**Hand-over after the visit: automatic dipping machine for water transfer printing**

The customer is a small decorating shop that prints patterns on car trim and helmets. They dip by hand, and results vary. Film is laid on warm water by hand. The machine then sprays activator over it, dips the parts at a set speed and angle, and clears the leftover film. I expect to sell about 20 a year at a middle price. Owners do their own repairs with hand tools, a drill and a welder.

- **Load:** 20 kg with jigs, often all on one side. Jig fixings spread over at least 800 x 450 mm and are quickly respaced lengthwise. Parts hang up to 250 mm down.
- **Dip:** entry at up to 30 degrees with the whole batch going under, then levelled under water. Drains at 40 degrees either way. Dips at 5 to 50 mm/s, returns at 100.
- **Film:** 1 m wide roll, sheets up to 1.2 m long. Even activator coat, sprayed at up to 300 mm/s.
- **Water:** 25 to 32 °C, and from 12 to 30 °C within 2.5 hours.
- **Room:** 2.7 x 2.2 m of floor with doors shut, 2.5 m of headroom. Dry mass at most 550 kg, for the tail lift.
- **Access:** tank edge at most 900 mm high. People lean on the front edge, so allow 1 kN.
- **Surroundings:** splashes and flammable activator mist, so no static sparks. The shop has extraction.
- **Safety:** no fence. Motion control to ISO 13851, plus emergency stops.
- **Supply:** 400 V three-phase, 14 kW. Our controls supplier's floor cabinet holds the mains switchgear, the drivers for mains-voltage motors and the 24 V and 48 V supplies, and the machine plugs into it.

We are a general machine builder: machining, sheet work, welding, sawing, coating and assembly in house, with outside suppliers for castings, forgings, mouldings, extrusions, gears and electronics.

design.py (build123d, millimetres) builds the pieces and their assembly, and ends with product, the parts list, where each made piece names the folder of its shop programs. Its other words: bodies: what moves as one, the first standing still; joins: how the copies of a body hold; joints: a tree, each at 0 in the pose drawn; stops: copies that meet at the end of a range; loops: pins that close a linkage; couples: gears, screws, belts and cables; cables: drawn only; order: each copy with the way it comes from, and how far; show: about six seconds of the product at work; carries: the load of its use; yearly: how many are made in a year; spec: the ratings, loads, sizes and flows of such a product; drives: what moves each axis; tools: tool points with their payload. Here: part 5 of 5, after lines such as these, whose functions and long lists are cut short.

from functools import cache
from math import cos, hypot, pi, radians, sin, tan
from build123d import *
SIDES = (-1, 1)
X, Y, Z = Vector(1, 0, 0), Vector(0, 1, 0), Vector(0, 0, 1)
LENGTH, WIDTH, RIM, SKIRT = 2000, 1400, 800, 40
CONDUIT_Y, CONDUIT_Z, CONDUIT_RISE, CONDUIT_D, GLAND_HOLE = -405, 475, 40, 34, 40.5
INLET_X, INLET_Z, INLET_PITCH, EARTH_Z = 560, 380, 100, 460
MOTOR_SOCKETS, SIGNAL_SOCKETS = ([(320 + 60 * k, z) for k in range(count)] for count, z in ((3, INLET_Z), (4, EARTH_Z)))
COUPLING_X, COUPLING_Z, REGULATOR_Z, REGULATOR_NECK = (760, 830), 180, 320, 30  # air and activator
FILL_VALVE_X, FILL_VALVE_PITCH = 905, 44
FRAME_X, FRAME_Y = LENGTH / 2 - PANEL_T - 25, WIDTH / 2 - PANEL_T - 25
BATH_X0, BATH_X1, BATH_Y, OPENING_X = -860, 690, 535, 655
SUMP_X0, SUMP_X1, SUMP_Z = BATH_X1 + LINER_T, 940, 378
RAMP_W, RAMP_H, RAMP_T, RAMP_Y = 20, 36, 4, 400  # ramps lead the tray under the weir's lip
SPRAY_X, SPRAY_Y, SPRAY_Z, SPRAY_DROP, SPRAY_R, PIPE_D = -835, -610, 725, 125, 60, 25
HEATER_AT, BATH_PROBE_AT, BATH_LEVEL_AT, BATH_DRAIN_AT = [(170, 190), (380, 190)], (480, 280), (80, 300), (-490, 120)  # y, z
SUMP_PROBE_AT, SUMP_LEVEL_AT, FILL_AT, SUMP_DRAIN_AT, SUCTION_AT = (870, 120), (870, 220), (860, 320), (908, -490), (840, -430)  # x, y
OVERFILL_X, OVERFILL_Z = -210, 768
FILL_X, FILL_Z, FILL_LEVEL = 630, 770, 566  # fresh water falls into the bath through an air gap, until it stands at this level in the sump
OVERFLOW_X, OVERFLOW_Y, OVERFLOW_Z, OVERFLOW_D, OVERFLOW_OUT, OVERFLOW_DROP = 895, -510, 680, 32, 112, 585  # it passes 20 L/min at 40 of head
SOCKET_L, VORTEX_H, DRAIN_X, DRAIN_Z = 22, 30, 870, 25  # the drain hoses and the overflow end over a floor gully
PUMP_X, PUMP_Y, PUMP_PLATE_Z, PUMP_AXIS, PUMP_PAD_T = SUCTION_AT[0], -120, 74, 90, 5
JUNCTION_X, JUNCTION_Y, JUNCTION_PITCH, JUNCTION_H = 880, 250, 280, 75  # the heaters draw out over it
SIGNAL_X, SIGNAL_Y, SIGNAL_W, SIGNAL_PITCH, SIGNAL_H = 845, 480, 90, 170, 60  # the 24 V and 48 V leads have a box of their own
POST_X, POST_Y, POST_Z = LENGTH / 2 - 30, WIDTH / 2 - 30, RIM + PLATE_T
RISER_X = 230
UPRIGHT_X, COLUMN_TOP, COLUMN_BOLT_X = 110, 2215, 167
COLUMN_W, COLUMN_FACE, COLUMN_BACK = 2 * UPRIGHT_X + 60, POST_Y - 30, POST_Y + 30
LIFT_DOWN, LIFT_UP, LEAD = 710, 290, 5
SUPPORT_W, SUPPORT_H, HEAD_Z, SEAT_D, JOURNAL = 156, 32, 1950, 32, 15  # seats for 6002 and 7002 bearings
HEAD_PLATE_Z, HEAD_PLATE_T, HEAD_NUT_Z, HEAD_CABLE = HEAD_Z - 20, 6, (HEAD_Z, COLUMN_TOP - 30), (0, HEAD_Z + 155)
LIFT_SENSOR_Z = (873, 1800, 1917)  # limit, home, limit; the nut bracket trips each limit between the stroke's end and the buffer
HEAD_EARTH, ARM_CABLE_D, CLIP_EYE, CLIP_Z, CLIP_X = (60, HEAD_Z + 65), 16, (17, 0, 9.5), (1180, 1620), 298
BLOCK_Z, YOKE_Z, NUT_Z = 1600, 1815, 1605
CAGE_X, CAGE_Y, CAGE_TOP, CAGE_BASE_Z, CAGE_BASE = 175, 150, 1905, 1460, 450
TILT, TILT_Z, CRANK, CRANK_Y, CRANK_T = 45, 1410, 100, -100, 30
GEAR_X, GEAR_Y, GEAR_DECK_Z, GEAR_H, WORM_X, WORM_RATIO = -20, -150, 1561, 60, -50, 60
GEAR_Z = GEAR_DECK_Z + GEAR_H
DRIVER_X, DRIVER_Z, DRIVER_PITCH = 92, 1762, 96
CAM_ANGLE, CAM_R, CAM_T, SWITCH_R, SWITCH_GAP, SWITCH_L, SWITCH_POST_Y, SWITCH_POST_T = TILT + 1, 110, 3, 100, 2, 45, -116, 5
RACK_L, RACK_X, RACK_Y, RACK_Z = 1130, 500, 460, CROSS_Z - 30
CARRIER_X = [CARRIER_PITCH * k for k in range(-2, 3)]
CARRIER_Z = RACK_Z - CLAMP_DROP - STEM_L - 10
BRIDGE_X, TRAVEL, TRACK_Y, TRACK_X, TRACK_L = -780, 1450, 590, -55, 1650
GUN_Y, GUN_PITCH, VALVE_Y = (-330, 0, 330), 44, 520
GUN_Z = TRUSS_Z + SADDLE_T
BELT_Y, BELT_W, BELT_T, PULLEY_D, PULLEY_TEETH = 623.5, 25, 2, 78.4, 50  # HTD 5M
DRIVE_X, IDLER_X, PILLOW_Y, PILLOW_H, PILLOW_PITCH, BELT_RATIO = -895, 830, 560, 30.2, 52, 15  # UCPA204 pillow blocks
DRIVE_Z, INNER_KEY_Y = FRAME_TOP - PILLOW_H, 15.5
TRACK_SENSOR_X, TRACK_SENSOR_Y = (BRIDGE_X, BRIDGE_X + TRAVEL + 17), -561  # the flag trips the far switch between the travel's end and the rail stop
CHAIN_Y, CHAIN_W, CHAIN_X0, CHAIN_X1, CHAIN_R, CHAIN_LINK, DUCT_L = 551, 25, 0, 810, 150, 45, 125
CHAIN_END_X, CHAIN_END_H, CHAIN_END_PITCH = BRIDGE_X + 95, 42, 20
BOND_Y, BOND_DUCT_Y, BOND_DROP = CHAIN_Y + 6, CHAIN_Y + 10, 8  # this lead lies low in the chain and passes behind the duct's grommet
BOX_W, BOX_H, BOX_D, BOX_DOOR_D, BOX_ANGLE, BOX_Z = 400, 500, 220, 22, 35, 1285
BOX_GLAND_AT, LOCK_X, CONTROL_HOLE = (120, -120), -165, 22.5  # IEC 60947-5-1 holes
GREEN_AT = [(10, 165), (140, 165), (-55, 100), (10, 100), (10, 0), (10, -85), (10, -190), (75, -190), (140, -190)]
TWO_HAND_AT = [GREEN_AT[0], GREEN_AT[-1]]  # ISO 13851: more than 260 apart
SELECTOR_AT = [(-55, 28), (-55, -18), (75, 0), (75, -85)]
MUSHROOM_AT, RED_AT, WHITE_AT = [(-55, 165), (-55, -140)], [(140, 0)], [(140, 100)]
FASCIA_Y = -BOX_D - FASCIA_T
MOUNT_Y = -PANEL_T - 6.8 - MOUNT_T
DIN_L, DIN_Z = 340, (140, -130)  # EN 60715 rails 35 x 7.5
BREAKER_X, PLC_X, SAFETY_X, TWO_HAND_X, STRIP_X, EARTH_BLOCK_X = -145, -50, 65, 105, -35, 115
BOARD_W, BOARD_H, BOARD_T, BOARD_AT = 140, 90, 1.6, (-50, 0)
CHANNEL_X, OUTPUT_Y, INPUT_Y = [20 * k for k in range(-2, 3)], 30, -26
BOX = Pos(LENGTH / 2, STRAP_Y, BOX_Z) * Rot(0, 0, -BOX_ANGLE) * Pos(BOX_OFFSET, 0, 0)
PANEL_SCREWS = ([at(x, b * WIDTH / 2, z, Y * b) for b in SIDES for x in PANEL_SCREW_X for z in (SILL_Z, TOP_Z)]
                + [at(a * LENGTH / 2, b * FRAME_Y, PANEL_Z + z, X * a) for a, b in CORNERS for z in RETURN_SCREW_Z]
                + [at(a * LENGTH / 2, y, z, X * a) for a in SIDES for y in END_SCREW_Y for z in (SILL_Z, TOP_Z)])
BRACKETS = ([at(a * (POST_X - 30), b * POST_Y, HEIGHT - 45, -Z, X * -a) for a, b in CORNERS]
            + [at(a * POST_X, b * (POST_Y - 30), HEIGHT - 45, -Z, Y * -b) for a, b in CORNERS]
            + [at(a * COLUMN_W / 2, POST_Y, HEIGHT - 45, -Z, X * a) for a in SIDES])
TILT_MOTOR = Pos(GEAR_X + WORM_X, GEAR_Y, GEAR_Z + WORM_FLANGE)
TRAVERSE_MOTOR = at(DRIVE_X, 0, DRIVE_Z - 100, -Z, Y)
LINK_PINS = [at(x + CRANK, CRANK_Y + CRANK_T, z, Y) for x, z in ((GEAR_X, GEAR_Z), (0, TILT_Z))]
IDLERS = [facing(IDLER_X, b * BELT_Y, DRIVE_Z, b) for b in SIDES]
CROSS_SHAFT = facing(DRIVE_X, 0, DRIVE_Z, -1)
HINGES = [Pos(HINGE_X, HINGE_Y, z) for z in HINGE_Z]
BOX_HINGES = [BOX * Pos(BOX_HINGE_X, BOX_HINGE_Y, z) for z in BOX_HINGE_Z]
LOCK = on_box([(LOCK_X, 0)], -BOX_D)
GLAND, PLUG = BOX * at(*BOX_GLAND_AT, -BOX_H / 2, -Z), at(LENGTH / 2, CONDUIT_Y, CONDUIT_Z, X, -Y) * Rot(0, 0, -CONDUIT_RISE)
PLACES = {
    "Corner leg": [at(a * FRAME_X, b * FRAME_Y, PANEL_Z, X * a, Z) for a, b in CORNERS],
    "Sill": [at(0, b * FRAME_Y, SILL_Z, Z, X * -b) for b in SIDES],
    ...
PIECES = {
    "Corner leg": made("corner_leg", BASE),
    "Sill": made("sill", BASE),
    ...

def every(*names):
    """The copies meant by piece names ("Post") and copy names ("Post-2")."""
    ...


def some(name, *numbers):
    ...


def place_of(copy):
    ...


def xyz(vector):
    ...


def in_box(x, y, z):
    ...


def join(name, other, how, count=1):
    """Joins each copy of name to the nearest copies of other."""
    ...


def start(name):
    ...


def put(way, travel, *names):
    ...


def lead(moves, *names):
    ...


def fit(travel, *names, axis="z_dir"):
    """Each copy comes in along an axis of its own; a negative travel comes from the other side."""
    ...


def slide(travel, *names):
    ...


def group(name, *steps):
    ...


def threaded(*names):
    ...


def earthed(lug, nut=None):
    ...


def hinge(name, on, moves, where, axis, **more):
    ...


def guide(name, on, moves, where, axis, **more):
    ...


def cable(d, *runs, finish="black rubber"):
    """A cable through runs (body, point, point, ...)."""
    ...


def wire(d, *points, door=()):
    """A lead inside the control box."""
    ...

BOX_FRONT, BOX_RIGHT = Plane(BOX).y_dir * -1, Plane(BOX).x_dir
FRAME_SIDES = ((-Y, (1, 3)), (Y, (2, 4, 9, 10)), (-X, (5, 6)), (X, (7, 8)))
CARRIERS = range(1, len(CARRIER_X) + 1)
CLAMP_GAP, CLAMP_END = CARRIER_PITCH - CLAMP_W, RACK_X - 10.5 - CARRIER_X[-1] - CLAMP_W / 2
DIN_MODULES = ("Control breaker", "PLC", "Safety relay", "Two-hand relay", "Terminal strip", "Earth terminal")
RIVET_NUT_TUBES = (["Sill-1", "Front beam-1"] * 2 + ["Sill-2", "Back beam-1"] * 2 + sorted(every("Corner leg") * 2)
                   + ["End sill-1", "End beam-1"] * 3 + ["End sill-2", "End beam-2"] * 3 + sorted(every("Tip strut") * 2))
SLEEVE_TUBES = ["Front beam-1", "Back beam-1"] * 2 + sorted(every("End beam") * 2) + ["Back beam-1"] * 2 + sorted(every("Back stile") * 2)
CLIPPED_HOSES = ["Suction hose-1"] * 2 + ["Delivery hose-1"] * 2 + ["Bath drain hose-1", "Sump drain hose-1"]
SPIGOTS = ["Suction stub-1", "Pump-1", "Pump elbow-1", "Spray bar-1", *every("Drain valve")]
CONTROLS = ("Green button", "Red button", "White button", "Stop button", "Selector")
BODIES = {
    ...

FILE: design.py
    "cross shaft": every("Half shaft", "Key", "Pillow ring", "Ring set screw", "Bevel output", "Drive pulley", "Pulley set screw"),
    "traverse rotor": every("Bevel input", "Traverse rotor"),
    **{f"idler {k}": [f"Idler pulley-{k}"] for k in (1, 2)},
    **{f"drain ball {k}": [f"Drain ball-{k}"] for k in (1, 2)},
    "service door": every("Service door", "Door leaf", "Bow handle-1", "Conduit plug", "Gland nut-2", "Earth stud-2", "Earth lug-3", "Stud nut-3")
    + every("Strike plate", "Edge trim", "Hinge screw", "Loom stud-4", "Cable clip-9", "Stud nut-12") + some("Handle screw", 1, 2),
    "box door": every("Box door", "Fascia", "Box hinge cap", "Lock body", "Control nut", "Earth stud-4", "Earth lug-5", "Stud nut-5",
                      "Loom stud-2", "Cable clip-7", "Stud nut-10", *CONTROLS),
    "lock": every("Lock spindle", "Lock cam", "Cam screw"),
}

JOINS = [
    # Base: MIG fillet welds
    *join("Sill", "Corner leg", "weld", 2), *join("Front beam", "Corner leg", "weld", 2), *join("Back beam", "Corner leg", "weld", 2),
    *join("End sill", "Corner leg", "weld", 2), *join("End beam", "Corner leg", "weld", 2), *join("Floor rib", "Sill", "weld", 2),
    ["Stile-1", "Sill-1", "weld"], ["Stile-1", "Front beam-1", "weld"],
    *[[stile, other, "weld"] for stile in every("Back stile") for other in ("Sill-2", "Back beam-1")],
    *[[copy, "Floor rib-3", "weld"] for copy in some("Weld nut", 5, 6)],
    *[[sleeve, tube, "weld"] for sleeve, tube in zip(every("Crush sleeve"), SLEEVE_TUBES)],
    *[[f"Weld nut-{k}", f"Sill-{2 - k % 2}", "weld"] for k in (1, 2, 3, 4)],
    ["Pump plate-1", "Floor rib-5", "weld"], ["Pump plate-1", "End sill-2", "weld"],
    *join("Isolating strip", "Floor rib", "glue"),
    # Liner, arm, bridge and control box: TIG welds
    *[j for name in ("Bath end", "Weir", "Deck", "Divider ledge", "Spray bar", "Probe socket-6", "Probe socket-7", "Wall rib", "Guard cleat") for j in join(name, "Bath trough", "weld")],
    *[j for name in ("Sump trough", "Heater socket", "Drain socket-1", "Probe socket-1", "Probe socket-2", "Tray ledge-1", "Weir lip") for j in join(name, "Weir", "weld")],
    *[j for name in ("Sump end", "Deck", "Suction stub", "Overflow pipe", "Vortex cover", "Drain socket-2", *some("Probe socket", 3, 4, 5)) for j in join(name, "Sump trough", "weld")],
    *[j for name in ("Rail bed", "Hose duct", "Bath end", "Weir", "Sump end", "Wall rib", "Pulley hood", "Slot dam") for j in join(name, "Deck", "weld")],
    ["Tray ledge-2", "Sump end-1", "weld"], ["End rib-1", "Bath end-1", "weld"], *join("Lid cleat", "Sump lid", "weld"),
    *join("Tray ramp", "Tray ledge-2", "weld"), *join("Divider shoe", "Film divider", "weld"),
    *join("Lower chord", "Root plate-1", "weld"), *join("Upper chord", "Root plate-2", "weld"),
    *[j for chord in ("Lower chord", "Upper chord") for strut in ("Arm strut", "Tip strut") for j in join(chord, strut, "weld")],
    *[j for name in ("Gear plate", "Cage bar-1", "Cage bar-2") for j in join(name, "Lower chord", "weld", 2)],
    *[j for name in ("Cage bar", "Cage tie", "Cage sill") for j in join(name, "Cage post", "weld", 2)],
    *join("Hanger beam", "Cage sill", "weld", 2), ["Driver plate-1", "Cage bar-3", "weld"],
    *join("Beam sleeve", "Hanger beam", "weld"), ["Gear plate-1", "Cage bar-1", "weld"], ["Switch post-1", "Gear plate-1", "weld"],
    *join("Bridge leg", "Bridge shoe", "weld"), *join("Bridge leg", "Bridge truss", "weld"),
    ["Switch flag-1", "Bridge shoe-1", "weld"], ["Chain anchor-1", "Bridge truss-1", "weld"],
    *[j for name in ("Box top", "Box floor", "Lock keeper", "Box hinge pin") for j in join(name, "Box body", "weld")], *join("Box hinge cap", "Box door", "weld"),
    # Casing: TIG stitches, before the powder coat
    *join("Door jamb", "Right panel", "weld"), ["Strike plate-1", "Service door-1", "weld"], ["Edge trim-1", "Service door-1", "glue"],
    # Stud welds
    *[[stud, sheet, "weld"] for stud, sheet in zip(every("Earth stud", "Weld stud", "Loom stud"), every(
        "Pump plate", "Service door", "Box floor", "Box door", "Front panel", "Left panel", "Right panel", "Weir", "Arm strut-2", "Cage post-4",
        "Bridge truss", "Deck", "Rack crank", "Box body", "Box door", "End sill-2", "Service door"))],
    # The rivet nuts are upset behind the wall; their bulge is not drawn
    *[[nut, tube, "crimp"] for nut, tube in zip(every("Rivet nut"), RIVET_NUT_TUBES)],
    # Press fits; the flanges of the plastic bushes are also trapped between their neighbours
    *join("Lower inner ring", "Ball screw", "press"), *join("Tilt bush", "Hanger", "press"), *join("Link bush", "Tilt link", "press"),
    # The coupling's slits and screws and the stops' clamp screws are not drawn
    ["Shaft coupling-1", "Ball screw-1", "clamp"], ["Shaft coupling-1", "Lift rotor-1", "clamp"], *join("Rail stop", "Bridge rail", "clamp"),
    # Grommets and hoses are pushed on by hand and drawn at their fitted size; the clips hold the hoses
    *join("Grommet", "Back beam", "press"), *join("Switch grommet", "Deck", "press"), *join("Duct grommet", "Deck", "press"),
    *[[hose, spigot, "press"] for hose, spigot in zip(CLIPPED_HOSES, SPIGOTS)],
    *[[clip, hose, "clamp"] for clip, hose in zip(every("Hose clip"), CLIPPED_HOSES)],
    # Control box
    *[j for name in DIN_MODULES for j in join(name, "DIN rail", "snap")], ["Door seal-1", "Box body-1", "glue"], *join("Hinge clip", "Box hinge pin", "snap"),
    # Loose things; the divider is slid up to the film, and lifted out before the jets sweep the bath
    *join("Filter tray", "Tray ledge", "rests", 2), *join("Divider shoe", "Divider ledge", "rests"),
    ["Filter sponge-1", "Filter tray-1", "rests"], ["Sump lid-1", "Deck-1", "rests"], ["Heater guard-1", "Bath trough-1", "rests"],
]

JOINTS = [
    guide("traverse", "frame", "bridge", (BRIDGE_X, TRACK_Y, RIM + 10), X, range=[0, TRAVEL]),
    guide("lift", "frame", "carriage", (UPRIGHT_X, COLUMN_FACE - 10, BLOCK_Z), Z, range=[-LIFT_DOWN, LIFT_UP]),
    hinge("tilt", "carriage", "rack", (0, 0, TILT_Z), Y, range=[-TILT, TILT]),
    hinge("screw", "frame", "screw", (0, POST_Y, HEAD_Z), Z),
    hinge("crank", "carriage", "crank", (GEAR_X, GEAR_Y, GEAR_Z), Y),
    hinge("link", "crank", "link", LINK_PINS[0].position, Y),
    hinge("worm", "carriage", "worm", TILT_MOTOR.position, Z),
    hinge("cross shaft", "frame", "cross shaft", CROSS_SHAFT.position, Y),
    hinge("traverse rotor", "frame", "traverse rotor", TRAVERSE_MOTOR.position, Z),
    *[hinge(f"idler {k}", "frame", f"idler {k}", p.position, Y) for k, p in enumerate(IDLERS, 1)],
    *[guide(f"carrier {k}", "rack", f"carrier {k}", (CARRIER_X[k - 1], -RACK_Y, RACK_Z), X, holds_by=[f"Clamp-{2 * k - 1}", "Clamp bar-1"],
            range=[-CLAMP_END if k == CARRIERS[0] else -CLAMP_GAP, CLAMP_END if k == CARRIERS[-1] else CLAMP_GAP]) for k in CARRIERS],
    *[hinge(name, "frame", f"drain ball {k}", (p * Pos(0, 0, 35)).position, Plane(p).x_dir, range=[0, 90], holds_by=[f"Drain ball-{k}", f"Drain valve-{k}"])
      for k, (name, p) in enumerate(zip(("bath drain", "sump drain"), PLACES["Drain valve"]), 1)],
    # A hand swings the service door and the magnetic catch keeps it shut; the lock's cam keeps the box door on its seal, and two clips on its pins
    hinge("service door", "frame", "service door", HINGES[0].position, Z, range=[0, 174], holds_by="hand"),
    hinge("box door", "frame", "box door", BOX_HINGES[0].position, Z, range=[0, 207], holds_by="hand", after={"lock": 90}),
    hinge("lock", "box door", "lock", LOCK[0].position, BOX_FRONT, range=[0, 90], holds_by=["Lock spindle-1", "Lock body-1"]),
]

BELT_FEED = 5 * PULLEY_TEETH / 360
COUPLES = [
    {"follows": "screw", "drive": "lift", "ratio": -360 / LEAD, "between": ["Ball screw-1", "Ball nut-1"], "unit": True},
    {"follows": "worm", "drive": "crank", "ratio": WORM_RATIO, "between": ["Worm-1", "Worm wheel-1"], "unit": True},
    # Each belt is an open length with both ends in its clamp, and both pull the bridge; they are drawn as closed loops without teeth
    {"follows": "cross shaft", "drive": "traverse", "ratio": 1 / BELT_FEED, "between": ["Drive pulley-1", "Belt clamp-1"], "belt": "Belt-1"},
    {"follows": "traverse rotor", "drive": "cross shaft", "ratio": BELT_RATIO, "between": ["Bevel input-1", "Bevel output-1"], "unit": True},
    *[{"follows": f"idler {k}", "drive": "cross shaft", "between": [f"Idler pulley-{k}", f"Drive pulley-{k}"], "belt": f"Belt-{k}"} for k in (1, 2)],
]

ORDER = sum([
    # Base
    start("Sill-1"), put(Y, 100, "Floor rib"), put(Y, 100, "Sill-2"),
    put(-X, 100, "Corner leg-1", "Corner leg-2"), put(X, 100, "Corner leg-3", "Corner leg-4"),
    put(-Z, 100, "End sill"), put(Z, 800, "Stile", "Back stile"), put(Z, 100, "Front beam", "Back beam"), put(Z, 100, "End beam"),
    slide(80, "Crush sleeve"), put(-Z, 100, "Pump plate"), fit(60, "Weld nut", "Earth stud-1", "Loom stud-3"), fit(-40, *every("Rivet nut")[:len(PANEL_SCREWS)]),
    fit(-100, "Levelling foot"), earthed(1), fit(30, "Cable clip-8"), fit(30, "Stud nut-11"),
    put(Z, 800, "Isolating strip", "Pump pad", "Terminal box", "Signal box"), put(Z, 800, "Pump"), fit(800, "Pump elbow", "Pump screw", "Terminal box screw"),
    # Liner with its fittings and the traverse drive
    *[group(f"half shaft {k}", start(f"Half shaft-{k}"), put(Z, 40, f"Key-{k}")) for k in (1, 2)],
    group("traverse drive", put(Z, 100, "Bevel case", "Bevel output", "Bevel input"), put(-Z, 100, "Traverse motor", "Traverse rotor"), fit(150, "Traverse motor screw"),
          put(-Y, 80, "@half shaft 1"), put(Y, 80, "@half shaft 2"),
          put(-Y, 150, "Pillow block-1", "Pillow ring-1"), put(Y, 150, "Pillow block-2", "Pillow ring-2"),
          put(Z, 60, "Key-3", "Key-4"), fit(80, "Drive pulley"), fit(60, "Pulley set screw", "Ring set screw")),
    *[group(f"idler {k}", start(f"Idler block-{k}"), fit(60, f"Idler pulley-{k}", f"Idler axle-{k}")) for k in (1, 2)],
    group("deck", start("Deck"), put(-Z, 50, "Rail bed"), put(Z, 50, "Slot dam"), put(Z, 50, "Hose duct", "Pulley hood", "Weld stud-5")),
    group("ledge", start("Tray ledge-2"), put(Z, 50, "Tray ramp")),
    group("liner", start("Bath trough"), put(Z, 800, "Guard cleat"), put(Z, 100, "Divider ledge"), put(-Y, 1200, "Spray bar"), put(-X, 100, "Bath end"), put(X, 100, "Weir"),
          fit(60, "Wall rib"), put(-X, 60, "End rib"),
          put(X, 100, "Tray ledge-1", "Weir lip", "Weld stud-1", "Heater socket", "Drain socket-1", "Probe socket-1", "Probe socket-2"), put(X, 100, "Sump trough"),
          put(X, 100, "Sump end"), put(Z, 450, "Vortex cover"), put(Z, 450, "@ledge"), put(-Z, 350, "Suction stub", "Drain socket-2", *some("Probe socket", 3, 4, 5)),
          fit(60, "Probe socket-6", "Probe socket-7"), put(-Y, 100, "Overflow pipe"), put(Z, 100, "@deck"), fit(30, "Switch grommet", "Duct grommet"), earthed(6), earthed(11, 17),
          fit(900, "Heater"), fit(450, "Temperature probe", "Level switch", "Overfill switch", "Fill switch", "Fill elbow"), fit(350, "Drain valve", "Drain ball"),
          lead([Z * -80, X * -200], "@traverse drive"), fit(60, "Pillow washer"), fit(60, "Pillow screw", "Bevel case screw"),
          put(-Z, 750, "@idler 1"), put(-Z, 750, "@idler 2"), fit(60, "Idler screw"),
          put(Z, 60, "Bridge rail", "Bridge block", "Floating block"),
          [{**step, "aside": {copy: [60, 0, 0] for copy in every("Bridge block", "Floating block")}} for step in fit(60, "Bridge rail screw")],
          put(Z, 60, "Chain trough"), put(Z, 60, "Cable chain", "Proximity switch-4", "Proximity switch-5"),
          fit(60, "Chain screw", "Switch screw-4", "Switch screw-5"), fit(40, "Deck nut"),
          put(-X, 200, "Rail stop-1", "Rail stop-2"), lead([X * 40, Z * 60], "Rail stop-3", "Rail stop-4")),
    put(Z, 900, "@liner"),
    threaded("Suction hose", "Delivery hose", "Bath drain hose"), put(-Z, 300, "Sump drain hose"),
    [{"put": [clip], "along": hose} for clip, hose in zip(every("Hose clip"), CLIPPED_HOSES)],
    # Spray bridge
    group("bridge", start("Bridge truss"), fit(-80, "Bridge leg"), put(-Z, 50, "Bridge shoe"), put(-X, 150, "Switch flag"), put(X, 100, "Chain anchor"),
          fit(40, "Weld stud-4"), earthed(10, 16),
          put(X, 100, "Chain end"), fit(60, "Chain end screw"), put(Z, 80, "Gun saddle"), fit(40, "Saddle screw"), lead([X * -20, Z * -200], "Saddle nut"),
          put(Z, 80, "Spray gun", "Spray valve"), fit(400, "Gun screw"), put(-Z, 50, "Belt clamp"), fit(400, "Belt clamp screw")),
    put(Z, 100, "@bridge"), fit(30, "Shoe screw"), threaded("Belt"),
    # Column and top frame
    group("screw", put(Z, 100, "Ball screw", "Ball nut"), put(-Z, 40, "Flinger"), put(-Z, 40, "Lower inner ring", "Lower outer ring"), put(Z, 450, "Nut bracket"), fit(60, "Flange screw")),
    group("column", start("Column foot"), put(Z, 50, "Upright"), fit(60, "Post screw-5", "Post screw-6"), put(Z, 1420, "Nut strip"),
          put(-Y, 60, "Lift rail"), fit(60, "Lift rail screw"), put(Z, 700, "Lift block"),
          slide(1420, "Switch nut", "Stay slot nut", "Clip nut-1", "Clip nut-2"), fit(60, *some("Proximity switch", 1, 2, 3)), fit(60, *some("Switch screw", 1, 2, 3)),
          put(Y, 100, "Lower support"), fit(80, "Support screw"), fit(15, "Lift buffer-1", "Lift buffer-2"),
          put(Z, 1420, "Wave washer"), put(Z, 1420, "@screw"),
          put(Z, 300, "Upper support"), fit(30, "Lift buffer-3", "Lift buffer-4"),
          *[put(Z, 300, f"Upper inner ring-{k}", f"Upper outer ring-{k}") for k in (1, 2)], put(Z, 300, "Bearing lock nut"),
          put(Z, 300, "Motor lantern"), put(Z, 300, "Shaft coupling"), put(Z, 300, "Lift motor", "Lift rotor"), fit(300, "Lift motor screw"),
          slide(400, "Head nut"), fit(60, "Tie washer"), put(Y, 60, "Head plate", "Column tie"), fit(60, "Head screw", "Earth tag-1"), fit(60, "Earth screw-1"),
          put(-Y, 60, "Carriage plate", "Carriage yoke"), fit(60, "Carriage screw", "Nut bracket screw"),
          slide(400, "Bracket nut-19", "Bracket nut-20"), put(Z, 300, "Head cover"), fit(60, "Cover screw")),
    put(Z, 400, "@column"),
    *[group(f"post {k}", start(f"Post-{k}"), put(-Z, 50, f"Post foot-{k}"), fit(60, f"Post screw-{k}"), slide(1150, f"Gusset nut-{k}"),
            slide(120, *some("Bracket nut", 10 + k, 14 + k))) + put(Z, 1400, f"@post {k}") for k in (1, 2, 3, 4)],
    fit(120, "Foot gusset"), fit(120, "Frame bolt", "Gusset bolt", "Grommet"), fit(120, "Gusset screw"), slide(950, "Strap nut"),
    *[lead([Z * -50, way * 150], *some("Frame nut", *numbers)) for way, numbers in FRAME_SIDES],
    put(Y, 60, "Stay shim"), put(Y, 100, "Column stay"), fit(120, "Stay bolt", "Stay screw"), fit(25, "Stay nut"),
    *[group(rail, start(rail), slide(200, *more), slide(80, *some("Bracket nut", *nuts))) + put(Z, 300, "@" + rail) for rail, nuts, *more in (
        ("Front rail-1", (1, 3)), ("End rail-1", (5, 6)), ("End rail-2", (7, 8)), ("Back rail-1", (2, 9)), ("Back rail-2", (4, 10), "Clip nut-3"))],
    *[put(way, 120, *some("Corner bracket", *numbers)) for way, numbers in FRAME_SIDES],
    *[lead([Z * -60, way * 120], *some("Bracket screw", *numbers)) for way, numbers in FRAME_SIDES], fit(60, *every("Bracket screw")[len(BRACKETS):]),
    fit(60, *some("Cable clip", 1, 2, 3)), fit(60, "Clip screw"),
    # Arm and tilt drive
    group("tilt drive", put(Z, 100, "Worm case", "Worm wheel", "Worm"), put(Z, 80, "Tilt motor", "Tilt rotor"), fit(180, "Tilt motor screw")),
    group("arm", start("Root plate-1"), put(-Y, 50, "Lower chord"), put(Z, 50, "Arm strut"), put(-Y, 50, "Tip strut"), put(Z, 250, "Upper chord"),
          put(Y, 50, "Root plate-2"), put(-Z, 60, "Gear plate"), put(Z, 250, "Switch post"), put(-Z, 50, "Cage bar-1", "Cage bar-2"), put(-X, 50, "Cage post-1", "Cage post-2"),
          put(X, 50, "Cage post-3", "Cage post-4"), put(Z, 60, "Cage bar-3", "Cage bar-4"), put(Z, 60, "Cage tie"), put(-Z, 50, "Cage sill"),
          put(-Z, 60, "Hanger beam"), slide(60, "Beam sleeve"), put(Z, 250, "Driver plate"), fit(-40, *every("Rivet nut")[len(PANEL_SCREWS):]),
          *[fit(80, copy) for copy in ("Weld stud-2", "Cable clip-4", "Stud nut-7")],
          *[lead([X * -100, Y * -CAGE_Y, Z * 300], copy) for copy in ("Weld stud-3", "Cable clip-5", "Stud nut-8")],
          fit(-100, "Tilt switch"), fit(60, "Tilt switch nut"), put(-Y, 250, "@tilt drive"), fit(150, "Worm case screw"), put(-Y, 150, "Tilt driver"), fit(120, "Driver screw"),
          put(Y, 60, "Switch cam"), put(Y, 60, "Crank"), fit(250, "Crank set screw-1")),
    lead([Y * -200, Z * -60, Y * -1200], "@arm"), fit(60, "Root screw"),  # the cage passes under the front rail
    # Rack
    *[group(f"hanger {k}", start(f"Hanger-{k}"), fit(40, f"Tilt bush-{k}")) for k in (1, 2)],
    *[group(f"cross bar {k}", start(f"Cross bar-{k}"), slide(520, *some("Pivot nut", 2 * k - 1, 2 * k)), fit(-40, f"Pivot plate-{k}"),
            fit(50, *some("Pivot screw", 2 * k - 1, 2 * k))) for k in (1, 2)],
    group("rack crank", start("Rack crank"), fit(40, "Weld stud-6"), earthed(12, 18)),
    group("trunnion", start("Tilt shaft"), put(Z, 40, "Crank key"), put(-Y, 200, "@rack crank"), fit(40, "Crank set screw-2"),
          put(-Y, 60, "@hanger 1"), put(Y, 60, "@hanger 2"), fit(40, "End key"), put(-Y, 60, "@cross bar 1"), put(Y, 60, "@cross bar 2"), fit(80, "Pivot set screw")),
    *[group(f"carrier {k}", start(f"Carrier bar-{k}"), *[fit(60, *some(name, 2 * k - 1, 2 * k)) for name in ("Jig washer", "Jig screw", "Jig nut")]) for k in CARRIERS],
    group("rack", start("Clamp bar-1"), put(Y, 50, "Side bar"), put(Y, 750, "Cross bar nut"), put(Y, 50, "Clamp bar-2"),
          slide(1100, "Slot bolt"), fit(40, "Corner washer"), fit(80, "Corner screw"), put(Z, 80, "@trunnion"), fit(100, "Cross bar washer"), fit(150, "Cross bar screw"),
          *[put(Y * b, 80, *some("Clamp", *range(first, 11, 2))) for first, b in ((1, -1), (2, 1))], fit(60, "Star knob"),
          fit(-45, "Clamp pad", axis="y_dir"), put(-Z, 60, "Stem"), *[put(-Z, 120, f"@carrier {k}") for k in CARRIERS],
          fit(40, "Stem washer"), fit(120, "Stem screw"), fit(80, "Pad washer"), fit(80, "Stem nut")),
    lead([Z * -100, Y * -100], "@rack"), fit(80, "Hanger bolt"), *[lead([Y * b * 20, Z * 40, Y * -1000], *some("Hanger nut", *numbers)) for b, numbers in ((1, (1, 2)), (-1, (3, 4)))],
    group("link", start("Tilt link"), fit(-40, "Link bush")), lead([Y * 60, X * -60, Z * 600], "@link"), fit(60, "Link pin"),
    put(-Y, 100, "Nose cover"), fit(60, "Nose screw"),
    # Control box
    group("switchgear", start("Mounting plate"), fit(60, "DIN rail", "Board spacer", "Earth tag-2"),
          fit(160, "Mounting screw", "Earth screw-2"), fit(160, *DIN_MODULES), fit(160, "Output board"), fit(160, "Board screw")),
    group("box", start("Box body"), put(Z, 50, "Box top"), put(-Z, 50, "Box floor"), put(BOX_FRONT, 50, "Lock keeper"), put(BOX_RIGHT, 50, "Box hinge pin"),
          fit(30, "Earth stud-3", "Loom stud-1"), earthed(4), fit(30, "Cable clip-6"), fit(30, "Stud nut-9"), fit(60, "Gland-1"), fit(40, "Gland nut-1")),
    group("box door", start("Box door"), put(BOX_RIGHT, 50, "Box hinge cap"), fit(40, "Earth stud-4", "Loom stud-2"), earthed(5), fit(40, "Cable clip-7"), fit(40, "Stud nut-10"),
          fit(40, "Fascia"), fit(80, *CONTROLS), fit(80, "Lock body", "Lock spindle"), fit(80, "Control nut"), fit(-60, "Lock cam"), fit(60, "Cam screw")),
    put(X, 100, "Box strap"), fit(60, "Strap screw"), put(BOX_FRONT, 200, "@box"), fit(50, "Box bolt"), fit(250, *some("Box nut", 1, 2, 3, 4)),
    put(BOX_FRONT, 300, "@switchgear"), fit(250, *some("Box nut", 5, 6, 7, 8)), fit(70, "Door seal"),
    lead([Z * 40, BOX_FRONT * 100], "@box door"), put(BOX_RIGHT, 30, "Hinge clip"),
    # Casing and loose fittings
    group("back", start("Back panel"), fit(40, "Earth bolt", "Contact washer"), earthed(2),
          fit(60, "Supply connector", "Motor socket", "Signal socket", "Bulkhead coupling"), fit(150, "Connector screw", "Bulkhead nut"),
          fit(-150, "Air regulator", "Activator regulator", "Fill valve"), fit(60, "Regulator nut", "Fill valve screw")),
    group("front", start("Front panel"), fit(40, "Earth stud-5"), earthed(7, 13)),
    group("left", start("Left panel"), fit(40, "Earth stud-6"), earthed(8, 14)),
    group("door", start("Service door"), put(-X, 40, "Strike plate"), fit(40, "Earth stud-2", "Loom stud-4"), earthed(3),
          fit(40, "Cable clip-9", "Edge trim"), fit(40, "Stud nut-12")),
    group("right", start("Right panel"), fit(40, "Door jamb", "Earth stud-7"), earthed(9, 15),
          put(X, 50, "Frame leaf", "Door leaf"), put(-X, 60, "@door"), put(X, 60, "Bow handle-1"), put(-X, 60, "Door catch"),
          fit(60, "Hinge screw", "Jamb screw", "Catch screw", "Handle screw-1", "Handle screw-2", "Conduit plug"), fit(60, "Gland nut-2")),
    put(-Y, 200, "@front"), put(Y, 200, "@back"), put(-X, 100, "@left"), put(X, 100, "@right"), fit(40, "Panel screw"),
    lead([Z * 800, Y * -1200], "Heater guard"),
    group("divider", start("Film divider"), put(-Z, 100, "Divider shoe"), put(Z, 50, "Bow handle-4"), fit(100, "Handle screw-7", "Handle screw-8")),
    lead([Z * 145, X * -500], "@divider"),
    group("filter", start("Filter tray"), put(Z, 180, "Filter sponge")), lead([Z * RAMP_H, X * 13, Z * 250], "@filter"),
    group("lid", start("Sump lid"), put(-Z, 30, "Lid cleat"), put(Z, 50, "Bow handle-2", "Bow handle-3"), fit(40, *some("Handle screw", 3, 4, 5, 6))), put(Z, 100, "@lid"),
], [])

JUNCTION_TOP, JUNCTION_SIDE, JUNCTION_FRONT = PUMP_PLATE_Z + JUNCTION_H, JUNCTION_X - 55, JUNCTION_Y - 132
SIGNAL_TOP, SIGNAL_BACK = PUMP_PLATE_Z + SIGNAL_H, SIGNAL_Y + SIGNAL_W / 2
CHAIN_Z, CHAIN_TURN, DUCT_X = RIM + 18, CHAIN_END_X - 20, CHAIN_X1 + DUCT_L / 2
TERMINAL_Y, STRIP_Y, PLUG_Y, BOX_EXIT = MOUNT_Y - 40, MOUNT_Y - 20, MOUNT_Y - 22, (*BOX_GLAND_AT, 20 - BOX_H / 2)
STRIP_TOP, PLC_BOTTOM, CONTACT_Y = DIN_Z[1] + 28, DIN_Z[0] - 45, FASCIA_Y + 42
BOARD_PLUG_X = [BOARD_AT[0] - x for x in CHANNEL_X]
PLC_CONTROLS = [p for p in GREEN_AT + RED_AT + WHITE_AT + SELECTOR_AT if p not in TWO_HAND_AT]
COMMON = sorted(PLC_CONTROLS, key=lambda p: (-p[0], p[1] * (-1) ** (p[0] // 65)))
EYES = [(p * Pos(*CLIP_EYE)).position for p in PLACES["Cable clip"]]
BOX_LOOM, DOOR_LOOM = ([tuple((BOX.inverse() * Pos(eye + Z * rise)).position) for rise in (12, -12)] for eye in EYES[5:7])
DOOR_FAN = [*DOOR_LOOM, (172, -192, -78), (162, -162, -65)]
CONDUIT_RUN = (("frame", in_box(*BOX_EXIT), in_box(*BOX_GLAND_AT, -290), (1276, -1010, 915), (1180, -780, 735)),
               ("service door", (PLUG * Pos(150, 0, 44)).position, (PLUG * Pos(55, 0, 27)).position))


def from_lug(lug):
    """Out of a ring terminal's barrel."""
    return [(place_of(lug) * Pos(x, 0, z)).position for x, z in ((20, 3), (34, 6))]


def earth(lug, body, *runs):
    """A green-and-yellow lead from a ring terminal."""
    return cable(4, (body, *from_lug(lug)), *runs, finish="green plastic")


def chain_run(y, lift=0):
    """Along the back rim, round the chain's bend and up to the bridge."""
    bend = [(CHAIN_TURN - (CHAIN_R - lift) * sin(radians(a)), y, CHAIN_Z + CHAIN_R - (CHAIN_R - lift) * cos(radians(a))) for a in (0, 45, 90, 135, 180)]
    return ("frame", *[(x, y, CHAIN_Z + lift) for x in (CHAIN_X0, CHAIN_TURN / 2, CHAIN_TURN + 110)], *bend[:4]), ("bridge", bend[4])


def from_socket(x, z):
    """Inward from a connector in the back panel."""
    return [(x, WIDTH / 2 - 14, z), (x, WIDTH / 2 - 45, z)]


def from_signals(k):
    """From the back of the signal box into the gap behind the liner."""
    x, z = 780 + 12 * k, 100 + 5 * k
    return [(x, SIGNAL_BACK, 110), (x - 10, SIGNAL_BACK + 40, 110), (700, 585 + 4 * k, z + 5)]


def from_mains(k):
    """From the side of the terminal box into the gap behind the liner."""
    return [(JUNCTION_SIDE, 365 - 16 * k, 105), (770 - 6 * k, 372 - 12 * k, 105), (735 - 8 * k, 440, 108), (735 - 8 * k, BATH_Y + 10, 120), (670, 580 - 7 * k, 170)]


def riser(x, y):
    """Up through the back beam."""
    return [(x, y, 620), (x, y, 720), (x, y, 825)]


# Supply rails and what hangs on them
# The floor cabinet is the power controller and is left out; its leads end at the back panel's connectors. It takes 400 V 3~ 32 A through a lockable
# isolator and a 30 mA RCD, so nothing on the machine is live when it is off, and it holds the breakers, contactors, solid-state relays,
# temperature controller, both servo drivers and the 48 V and 24 V supplies.
#   400 V: supply connector > terminal box > pump 750 W, 1.8 A (contactor, overload breaker) and heaters 2 x 6 kW, 8.7 A each (contactor,
#     solid-state relays, thermostat and cut-out in each head); its PE bonds base, liner, spray bridge, column, all four panels and the door
#   230 V: servo drivers > motor sockets 1 and 2 > lift motor (2.8 A, 8.4 peak) and traverse motor (1.6 A, 4.8 peak); encoders > signal sockets 1 and 2;
#     each of these four is one unbroken screened cable
#   48 V 6 A: motor socket 3 > signal box > hanging loop > tilt driver > tilt motor (6 A, set to 3.1) and its encoder; the PE goes on from the driver to the rack
#   24 V 4 A: signal socket 3 > signal box > conduit > control breaker > PLC, both relays, lamps; the two Pt100 reach the cabinet by signal socket 4
#     Spare poles of signal socket 4 lead the trigger valve's feed through the airflow switch in the shop's duct
#   Output board: a coil is fed only while its PLC command AND its permit are on, through two switches in series
#     lift brake 0.3 A: permit from the lift driver's brake output; tilt brake 0.25 A: from the tilt driver's. A driver that trips, is disabled or loses
#       its supply, or a broken lead, so closes its brake without the PLC
#     atomising air and trigger 0.2 A each: permit from the two-hand relay; fill valve 0.25 A: from the overfill switch, while it is dry
#   PLC inputs: 13 buttons and selectors, 7 proximity switches, 4 level switches, the three drivers' ready contacts in series, the state of both relays
#   PLC outputs: 10 lamps, pump, heating, 5 to the output board; enable, set points and alarms of the drivers go by CANopen; speeds, angles and the batch's reach and hang are keyed in at the PLC
#   Water: with the pump off, the fill valve feeds the bath until it spills over the weir and wets the sump's fill switch; low water blocks heaters and pump
#   Stop: both mushroom buttons in series > safety relay > all contactors, safe torque off, and the output board's 24 V
#   The axes move only while two green buttons are held: two-hand relay > safe torque off of the servo drivers, and the 48 V
#   Conduit, 37 cores of 0.5 mm2: supply and PE 3, bus 3, stop 5, two-hand 2, brake permits 2, ready 1, pump and heating 2, coils 8, switches 11
CABLES = [
    cable(CONDUIT_D, *CONDUIT_RUN),  # it lets the door open 35 degrees, enough for the drain valves; unplugged for more, it opens the stop circuit
    cable(ARM_CABLE_D, ("service door", (LENGTH / 2 - 12, CONDUIT_Y, CONDUIT_Z), (960, CONDUIT_Y + 30, CONDUIT_Z), (960, -200, 475), (975, -85, 430), EYES[8] + Z * 15, EYES[8] - Z * 15),
          ("frame", (968, -115, 240), (957, -135, 160), (957, -70, 103), EYES[7] - Y * 15, EYES[7] + Y * 15, (965, 300, 100), (975, 430, 102), (955, 475, 104), (922, SIGNAL_Y, 104))),
    # Heaters, pump and earth
    cable(16, ("frame", (INLET_X, WIDTH / 2 - 16, INLET_Z), (INLET_X + 3, 635, INLET_Z - 15), (595, 595, 280), *from_mains(0)[::-1])),
    *[cable(10, ("frame", (SUMP_X0 + SOCKET_L + 76, y - 15, z), (812, y - 15, z - 4), (838, y - 15, z - 20), (848, y - 15, JUNCTION_TOP))) for y, z in HEATER_AT],
    cable(9, ("frame", (PUMP_X, PUMP_Y + 70, 250), (PUMP_X, 60, 248), (845, 130, 210), (845, 140, JUNCTION_TOP))),
    earth("Earth lug-1", "frame", ("frame", (882, 92, 90), (880, JUNCTION_FRONT, 95))),
    earth("Earth lug-2", "frame", ("frame", (625, 650, 440), (630, 580, 300), *from_mains(2)[::-1])),
    earth("Earth lug-3", "service door", ("service door", (985, -120, 320)), ("frame", (965, -150, 220), (942, -120, 130), (940, 20, 100), (925, JUNCTION_FRONT, 95))),
    earth("Earth lug-6", "frame", ("frame", (730, 50, 140), (820, 95, 100), (845, JUNCTION_FRONT, 95))),
    earth("Earth lug-7", "frame", ("frame", (745, 30 - WIDTH / 2, 150), (715, -560, 175), (705, -440, 175), (705, -320, 110), (706, -220, 98), (708, -80, 98), (710, 60, 98), (770, 135, 97), (JUNCTION_SIDE, 140, 95))),
    earth("Earth lug-8", "frame", ("frame", (-960, 570, 115), (-850, 580, 96), (0, 580, 96), (560, 570, 110), *from_mains(3)[::-1])),
    earth("Earth lug-9", "frame", ("frame", (975, 70, 160), (935, 85, 135), (915, JUNCTION_FRONT, 130))),
    earth("Earth tag-1", "frame", ("frame", (135, 725, HEAD_Z + 25), (170, 722, 1860), (176, 700, 1760), (176, 692, 1200), (195, 684, 980),
                                   *riser(RISER_X - 13, FRAME_Y + 3)[::-1], (300, 570, 420), (560, 552, 220), *from_mains(4)[::-1])),
    earth("Earth lug-4", "frame", ("frame", in_box(78, -130, -225), in_box(95, -60, -205), in_box(EARTH_BLOCK_X - 4, -35, -165))),
    earth("Earth lug-5", "box door", ("box door", *[in_box(*p) for p in DOOR_LOOM[::-1]]),
          ("frame", *[in_box(*p) for p in (*BOX_LOOM[::-1], (186, -125, 112), (182, -105, 60), (180, -90, -150), (150, -55, -195), (EARTH_BLOCK_X + 10, -35, -165))])),
    earth("Earth tag-2", "frame", ("frame", in_box(122, -24, -186), in_box(EARTH_BLOCK_X + 4, -25, -165))),
    # Probes, switches and the fill valve
    *[cable(5, ("frame", (SUMP_X0 + SOCKET_L + 35, y, z), (785, y, z - 5), (x, (y + 3 * 460) / 4, 250), (x, 460, 190), (x, 465, SIGNAL_TOP)))
      for (y, z), x in ((BATH_PROBE_AT, 800), (BATH_LEVEL_AT, 815))],
    *[cable(5, ("frame", (x, y, SUMP_Z - SOCKET_L - 35), (x + 3, y + 10, 275), (end, y + 70, 240), (end, 445, 200), (end, 465, SIGNAL_TOP)))
      for (x, y), end in zip((SUMP_PROBE_AT, SUMP_LEVEL_AT, FILL_AT), (900, 885, 870))],
    cable(4, ("frame", (OVERFILL_X, 594, OVERFILL_Z), (OVERFILL_X + 12, 620, 766), (-150, 620, 762), (-60, 598, 758), (10, 585, 660), (120, 580, 300), (560, 585, 115), *from_signals(0)[::-1])),
    cable(5, ("frame", (FILL_VALVE_X, 651, COUPLING_Z + 35), (FILL_VALVE_X + 12, 610, COUPLING_Z + 30), (912, 520, 175), (910, 505, SIGNAL_TOP))),
    *[cable(3, ("frame", (x + 20, TRACK_SENSOR_Y, RIM + 5), (x + 38, TRACK_SENSOR_Y, RIM + 8), (x + 45, TRACK_SENSOR_Y, RIM), (x + 45, TRACK_SENSOR_Y, 760), *way,
                (715, -545, 360), (720, -450, 300), (735, 20, 275), (end, 150, 260), (end, 440, 220), (end, 465, SIGNAL_TOP)))
      for x, end, way in zip(TRACK_SENSOR_X, (835, 845), ([(-680, -590, 520), (-75, -602, 480), (620, -575, 440)], [(728, -558, 420)]))],
    *[cable(d, ("frame", *from_socket(x, z), (x + 12, 615, z - 35), (x + 50, 605, 230), (620, 595, 125 + 5 * k), *from_signals(k)[::-1]))
      for k, (d, (x, z)) in enumerate(zip((8, 11, 6), MOTOR_SOCKETS[2:] + SIGNAL_SOCKETS[2:]), 1)],
    # Traverse motor and its encoder; lift motor, its encoder and its brake
    *[cable(d, ("frame", (DRIVE_X, 42, DRIVE_Z - 160 + s), (DRIVE_X, 300, 600 + s), (-890, 545, 540 + s), (-810, 612, 490 + s), (-500, 615, 130 + s),
                (0, 615, 112 + s), (260, 612, 150 + s), (x - 12, 615, z - 40), *from_socket(x, z)[::-1])) for d, s, (x, z) in ((8, -7, MOTOR_SOCKETS[1]), (6, 7, SIGNAL_SOCKETS[1]))],
    *[cable(d, ("frame", *source, *riser(x, y), (x - 20, y + 22, 980), (x - 42, y + 28, 1200), (x - 42, y + 32, 1740), (x - 80, y + 60, HEAD_Z), (x - 165, 750, z - 80), (8, 755, z - 15), (0, POST_Y + 42, z)))
      for d, x, y, z, source in ((9, RISER_X - 24, FRAME_Y - 4, HEAD_CABLE[1] - 8, [*from_socket(*MOTOR_SOCKETS[0]), (290, 615, 410), (225, 640, 510)]),
                                 (6, RISER_X - 15, FRAME_Y - 4, HEAD_CABLE[1] + 10, [*from_socket(*SIGNAL_SOCKETS[0]), (295, 625, 480), (235, 650, 550)]),
                                 (5, RISER_X - 27, FRAME_Y + 3, HEAD_CABLE[1] + 2, [*from_signals(4), (400, 630, 190), (215, 665, 400)]))],
    # Lift switches, and the hanging loop to the tilt drive
    *[cable(3, ("frame", *from_signals(5 + k), (400, 635, 205 + 6 * k), (220 + 4 * k, 675, 410), *riser(RISER_X - 23 + 3 * k, FRAME_Y + 8), (185, 712, 850), (140, 748, 860),
                *([(92 + 5 * k, 745, 890), (88 + 5 * k, 720, 960), (86 + 5 * k, 714, 1120), (86 + 5 * k, 705, z - 140), (74, 707, z - 80)] if k else [(76, 748, 858), (74, 710, z + 35)]),
                (74, 680, z + a * 40), (76, POST_Y, z + a * 20))) for k, (z, a) in enumerate(zip(LIFT_SENSOR_Z, (1, -1, -1)))],
    cable(ARM_CABLE_D, ("frame", *from_signals(9), (420, 660, 235), (270, 672, 340), *riser(RISER_X + 20, FRAME_Y), (215, 680, 960), (155, 687, 1110), EYES[0], EYES[1],
                        (160, 692, 1690), (225, 745, 1790), (295, 735, 1858), EYES[2], (314, 620, 1848), (292, 585, 1760), (285, 575, 1440)),
          ("carriage", (228, 572, 1360), (170, 570, 1440), (160, 560, 1690), (149, 505, 1758), EYES[3], (147, 230, 1688), EYES[4], (147, 85, 1690), (125, 20, 1745),
           (DRIVER_X, -60, DRIVER_Z), (DRIVER_X, 15 - CAGE_Y, DRIVER_Z))),
    *[cable(d, ("carriage", (GEAR_X + WORM_X + 55, GEAR_Y, z), (DRIVER_X - 31, GEAR_Y - 4, z))) for d, z in ((8, 1783), (6, 1796))],
    # The tilt bushes insulate, so a flexible lead earths the rack close to its axis
    earth("Earth lug-12", "rack", ("carriage", (20, -165, 1462), (65, -160, 1472), (120, -135, 1488), (147, -118, 1520), (147, -118, 1570), (147, -124, 1640),
                                   (142, -145, 1680), (120, -158, 1705), (112, -160, DRIVER_Z - 40))),
    *[cable(3, ("carriage", *[(p * Pos(0, 0, -depth)).position for depth in (SWITCH_L, SWITCH_L + 12)], (x, -176, 1700), (x, -165, DRIVER_Z - 40)))
      for p, x in zip(PLACES["Tilt switch"], (82, 68))],
    cable(CHAIN_W, *chain_run(CHAIN_Y), finish="black plastic"),
    # Air at 5 bar in a 10 x 8 tube (700 L/min for a drop of 0.4 bar), activator from a pressure pot in PTFE tube, and the valves' lead
    *[cable(d, ("frame", (x, 675, COUPLING_Z), (x, 635, COUPLING_Z + 25), (x, 672, REGULATOR_Z - 55), (x, 678, REGULATOR_Z - 22)), finish=finish)
      for d, x, finish in zip((10, 6), COUPLING_X, ("blue plastic", "white plastic"))],
    *[cable(d, ("frame", *source, (DUCT_X + lift, CHAIN_Y + 8 + s, 600), (DUCT_X + lift, CHAIN_Y + s, 770), (DUCT_X + lift, CHAIN_Y + s, 804), (850, CHAIN_Y + s, CHAIN_Z + lift),
                (815, CHAIN_Y + s, CHAIN_Z + lift), (740, CHAIN_Y + s, CHAIN_Z + lift)), *chain_run(CHAIN_Y + s, lift),
            ("bridge", (CHAIN_END_X + 22, CHAIN_Y + s, 1119 - lift), (CHAIN_END_X + 55, CHAIN_Y + s, 1155), (CHAIN_END_X + 10, CHAIN_Y + 20 + s, 1200),
             (BRIDGE_X + 30 + port, CHAIN_Y + 42, 1195), (BRIDGE_X + port, VALVE_Y + 35, 1186)), finish=finish)
      for d, s, lift, port, finish, source in ((10, -3.5, 0, 12, "blue plastic", [(COUPLING_X[0], 678, REGULATOR_Z + 22), (COUPLING_X[0] + 10, 665, 410)]),
                                               (6, 4, 3.5, -12, "white plastic", [(COUPLING_X[1], 678, REGULATOR_Z + 22), (COUPLING_X[1] + 5, 665, 410)]),
                                               (5, 4, -3.5, 0, "black rubber", [(890, 505, SIGNAL_TOP), (890, 525, 220), (885, 565, 360)]))],
    # Each gun has its atomising air, which leads and lags, its trigger air, and activator that only its own needle shuts off
    *[cable(d, ("bridge", *[(BRIDGE_X + x, along, GUN_Z + z) for x, along, z in (
        (port, y - 44, 28), (port, y - 80, 40 + lay), (a * 22, y - 120, 26 + lay), (a * (30 + 7 * k), y - 90, 4 + lay), (a * (30 + 7 * k), y - 10, lay),
        (a * (30 + 7 * k), 400, lay), (port, VALVE_Y - 35, 8 + 7 * k))]), finish="white plastic")
      for k, y in enumerate(GUN_Y[::-1]) for d, port, a, lay in ((6, 12, 1, 4), (4, 0, -1, 10), (6, -12, -1, 4))],
    # The bridge's blocks, belts and tubes insulate, so a chain-grade lead earths it and its guns against static sparks in the activator's mist
    earth("Earth lug-11", "frame", ("frame", *[(x, y, CHAIN_Z - BOND_DROP) for x, y in ((DUCT_X + 20, BOND_DUCT_Y), (DUCT_X - 20, BOND_DUCT_Y), (815, BOND_Y), (740, BOND_Y))]),
          *chain_run(BOND_Y, -BOND_DROP),
          ("bridge", (CHAIN_END_X + 22, BOND_Y, 1120 + BOND_DROP), (CHAIN_END_X + 42, BOND_Y, 1153), (CHAIN_END_X + 12, VALVE_Y + 10, 1175), *from_lug("Earth lug-10")[::-1])),
    cable(12, ("frame", (FILL_VALVE_X, 629, COUPLING_Z), (895, 585, COUPLING_Z + 15), (830, 585, 290), (660, 585, 560), (FILL_X, 581, 690), (FILL_X, 581, FILL_Z - 26)), finish="blue plastic"),
    # Inside the control box: the conduit's cores, the 24 V, then switches, bus and safety contacts
    *[wire(8, (x, STRIP_Y, DIN_Z[1] - 28), (x + 8, -48, -190), (x / 2 + 60, -95, -200), BOX_EXIT) for x in (-105, -35, 35)],
    wire(4, (EARTH_BLOCK_X - 10, -35, -165), (108, -60, -195), BOX_EXIT),
    wire(4, (-135, STRIP_Y, STRIP_TOP), (BREAKER_X, -40, -60), (BREAKER_X, TERMINAL_Y, DIN_Z[0] - 43)),
    *[wire(4, (BREAKER_X, TERMINAL_Y, DIN_Z[0] + 43), (BREAKER_X + 6, TERMINAL_Y, top), (x - 6, TERMINAL_Y, top), (x, TERMINAL_Y, DIN_Z[0] + half))
      for x, half, top in ((PLC_X - 60, 45, 202), (SAFETY_X, 48, 212), (TWO_HAND_X, 48, 220))],
    wire(10, (-122, STRIP_Y, STRIP_TOP), (-132, -35, -50), (-132, -40, 50), (-116, -45, PLC_BOTTOM)),
    *[wire(6, (x, TERMINAL_Y, DIN_Z[0] - 48), (x, -40, 30), (end, STRIP_Y, -70), (end, STRIP_Y, STRIP_TOP)) for x, end in ((SAFETY_X, 45), (TWO_HAND_X, 60))],
    # The output board: its 24 V, commands, coils, the permits of drivers and overfill switch, and those of the two-hand relay
    wire(4, (SAFETY_X, -75, DIN_Z[0] - 48), (50, -70, 40), (18, -55, 0), (12, PLUG_Y, -4)),
    *[wire(3, (x + 9, TERMINAL_Y, PLC_BOTTOM), (x + 9, -52, 45), (x + 9, PLUG_Y, -INPUT_Y)) for x in BOARD_PLUG_X],
    *[wire(4, (x, PLUG_Y, -OUTPUT_Y), (x, -52, -48), (x, STRIP_Y, STRIP_TOP)) for x in BOARD_PLUG_X],
    *[wire(3, (x + 4, PLUG_Y, -INPUT_Y), (x + 6, -62, 10), (x + 8, -60, -55), (x + 8, STRIP_Y, STRIP_TOP)) for x in BOARD_PLUG_X[:2] + BOARD_PLUG_X[4:]],
    *[wire(3, (x + 4, PLUG_Y, -INPUT_Y), (x + 15, -70, 40), (85, -85, 62), (TWO_HAND_X, -85, DIN_Z[0] - 48)) for x in BOARD_PLUG_X[2:4]],
    # The door's controls
    *[wire(3, (0, MOUNT_Y - 82, 140), (30, -145, 138), (160, -155, 122), *BOX_LOOM, door=[*DOOR_FAN, (x + 22, -156, z), (x, CONTACT_Y, z)]) for x, z in PLC_CONTROLS],
    *[wire(4, (relay, MOUNT_Y - 118, 135), (relay + 20, -148, 130), (168, -152, 120), *BOX_LOOM, door=[*DOOR_FAN, (x + 25, -156, z), (x, CONTACT_Y, z)])
      for relay, buttons in ((SAFETY_X, MUSHROOM_AT), (TWO_HAND_X, TWO_HAND_AT)) for x, z in buttons],
    wire(3, (-56, MOUNT_Y - 82, 135), (-30, -145, 125), (160, -155, 120), *BOX_LOOM,
         door=[*DOOR_FAN, (COMMON[0][0] + 20, -160, COMMON[0][1] - 5), (COMMON[0][0], CONTACT_Y, COMMON[0][1] - 5)]),
    *[wire(2.5, door=[(xa, CONTACT_Y, za - 5), (0.8 * xa + 0.2 * xb - 6, -166, 0.8 * za + 0.2 * zb - 5), (0.2 * xa + 0.8 * xb - 6, -166, 0.2 * za + 0.8 * zb - 5), (xb, CONTACT_Y, zb - 5)])
      for (xa, za), (xb, zb) in [*zip(COMMON, COMMON[1:]), MUSHROOM_AT]],  # the 24 V common of the controls, and the link between the stop buttons
]

product = {
    "name": "Automatic dipping machine for water transfer printing",
    "yearly": 20,
    "pieces": PIECES,
    "bodies": BODIES,
    "joins": JOINS,
    "joints": JOINTS,
    "loops": [{"between": ["link", "rack"], "at": xyz(LINK_PINS[1].position), "axis": xyz(Y)}],
    "couples": COUPLES,
    "stops": [{"joint": f"carrier {k}", "at": a * (CLAMP_GAP if k + a in CARRIERS else CLAMP_END),
               "between": [f"Clamp-{2 * k - 1}", f"Clamp-{2 * (k + a) - 1}" if k + a in CARRIERS else f"Corner washer-{2 + a}"]} for k in CARRIERS for a in SIDES],
    "drives": [
        # 0.64 N m x 15 x 0.94 on a pitch radius of 39.8; 1.27 N m x 0.9 on a lead of 5; 4.4 N m x 60 x 0.45
        # In use the servo drivers hold the lift to 1000 N and the bridge to 150 N
        {"joint": "traverse", "by": ["Traverse motor-1", "Traverse rotor-1"], "rated": 225, "peak": 680, "speed": 300, "brake": False},
        {"joint": "lift", "by": ["Lift motor-1", "Lift rotor-1"], "rated": 1400, "peak": 4200, "speed": 100, "brake": True},
        {"joint": "tilt", "by": ["Tilt motor-1", "Tilt rotor-1"], "rated": 118, "peak": 120, "speed": 10, "brake": True},
    ],
    "tools": [{"on": "Carrier bar-3", "at": [0, 0, CARRIER_Z - 10], "payload_kg": 20}],
    "carries": [{"on": every("Carrier bar"), "newtons": 200}],
    "cables": CABLES,
    "order": ORDER,
    "show": [
        {"move": {"lift": LIFT_UP}, "seconds": 0.6},
        {"move": {"traverse": TRAVEL}, "seconds": 1.3},
        {"move": {"traverse": 0}, "seconds": 1},
        {"move": {"tilt": -30, "lift": 100}, "seconds": 0.8},
        {"move": {"lift": -LIFT_DOWN}, "seconds": 1.5},
        {"move": {"tilt": 0}, "seconds": 0.9},
        {"move": {"lift": 0}, "seconds": 1.2},
    ],
    "spec": {
        "grams": 407000,
        "size": [None, None, COLUMN_TOP],
        "volts": 400,
        "watts": 14000,
        "hot": {copy: 60 for copy in every("Heater")},  # the sheaths, in water kept at 25 to 32 C
        "loads": [{"joint": "tilt", "newton_metres": 107}],
        "flows": [
            {"of": "water", "bar": 1, "in": [*SUCTION_AT, SUMP_Z - 10], "out": [SPRAY_X, 0, SPRAY_Z], "bore": 18},
            {"of": "water", "bar": 0.1, "in": [OVERFLOW_X, OVERFLOW_Y - 10, OVERFLOW_Z], "out": [OVERFLOW_X, OVERFLOW_Y - OVERFLOW_OUT, OVERFLOW_Z - OVERFLOW_DROP + 10], "bore": 25},
            *[{"of": "water", "bar": 0.1, "in": xyz((p * Pos(0, 0, -8)).position), "out": xyz((p * Pos(0, 0, 65)).position), "open": {name: 90}, "shut": {name: 0}, "bore": 20}
              for name, p in zip(("bath drain", "sump drain"), PLACES["Drain valve"])],
        ],
    },
}
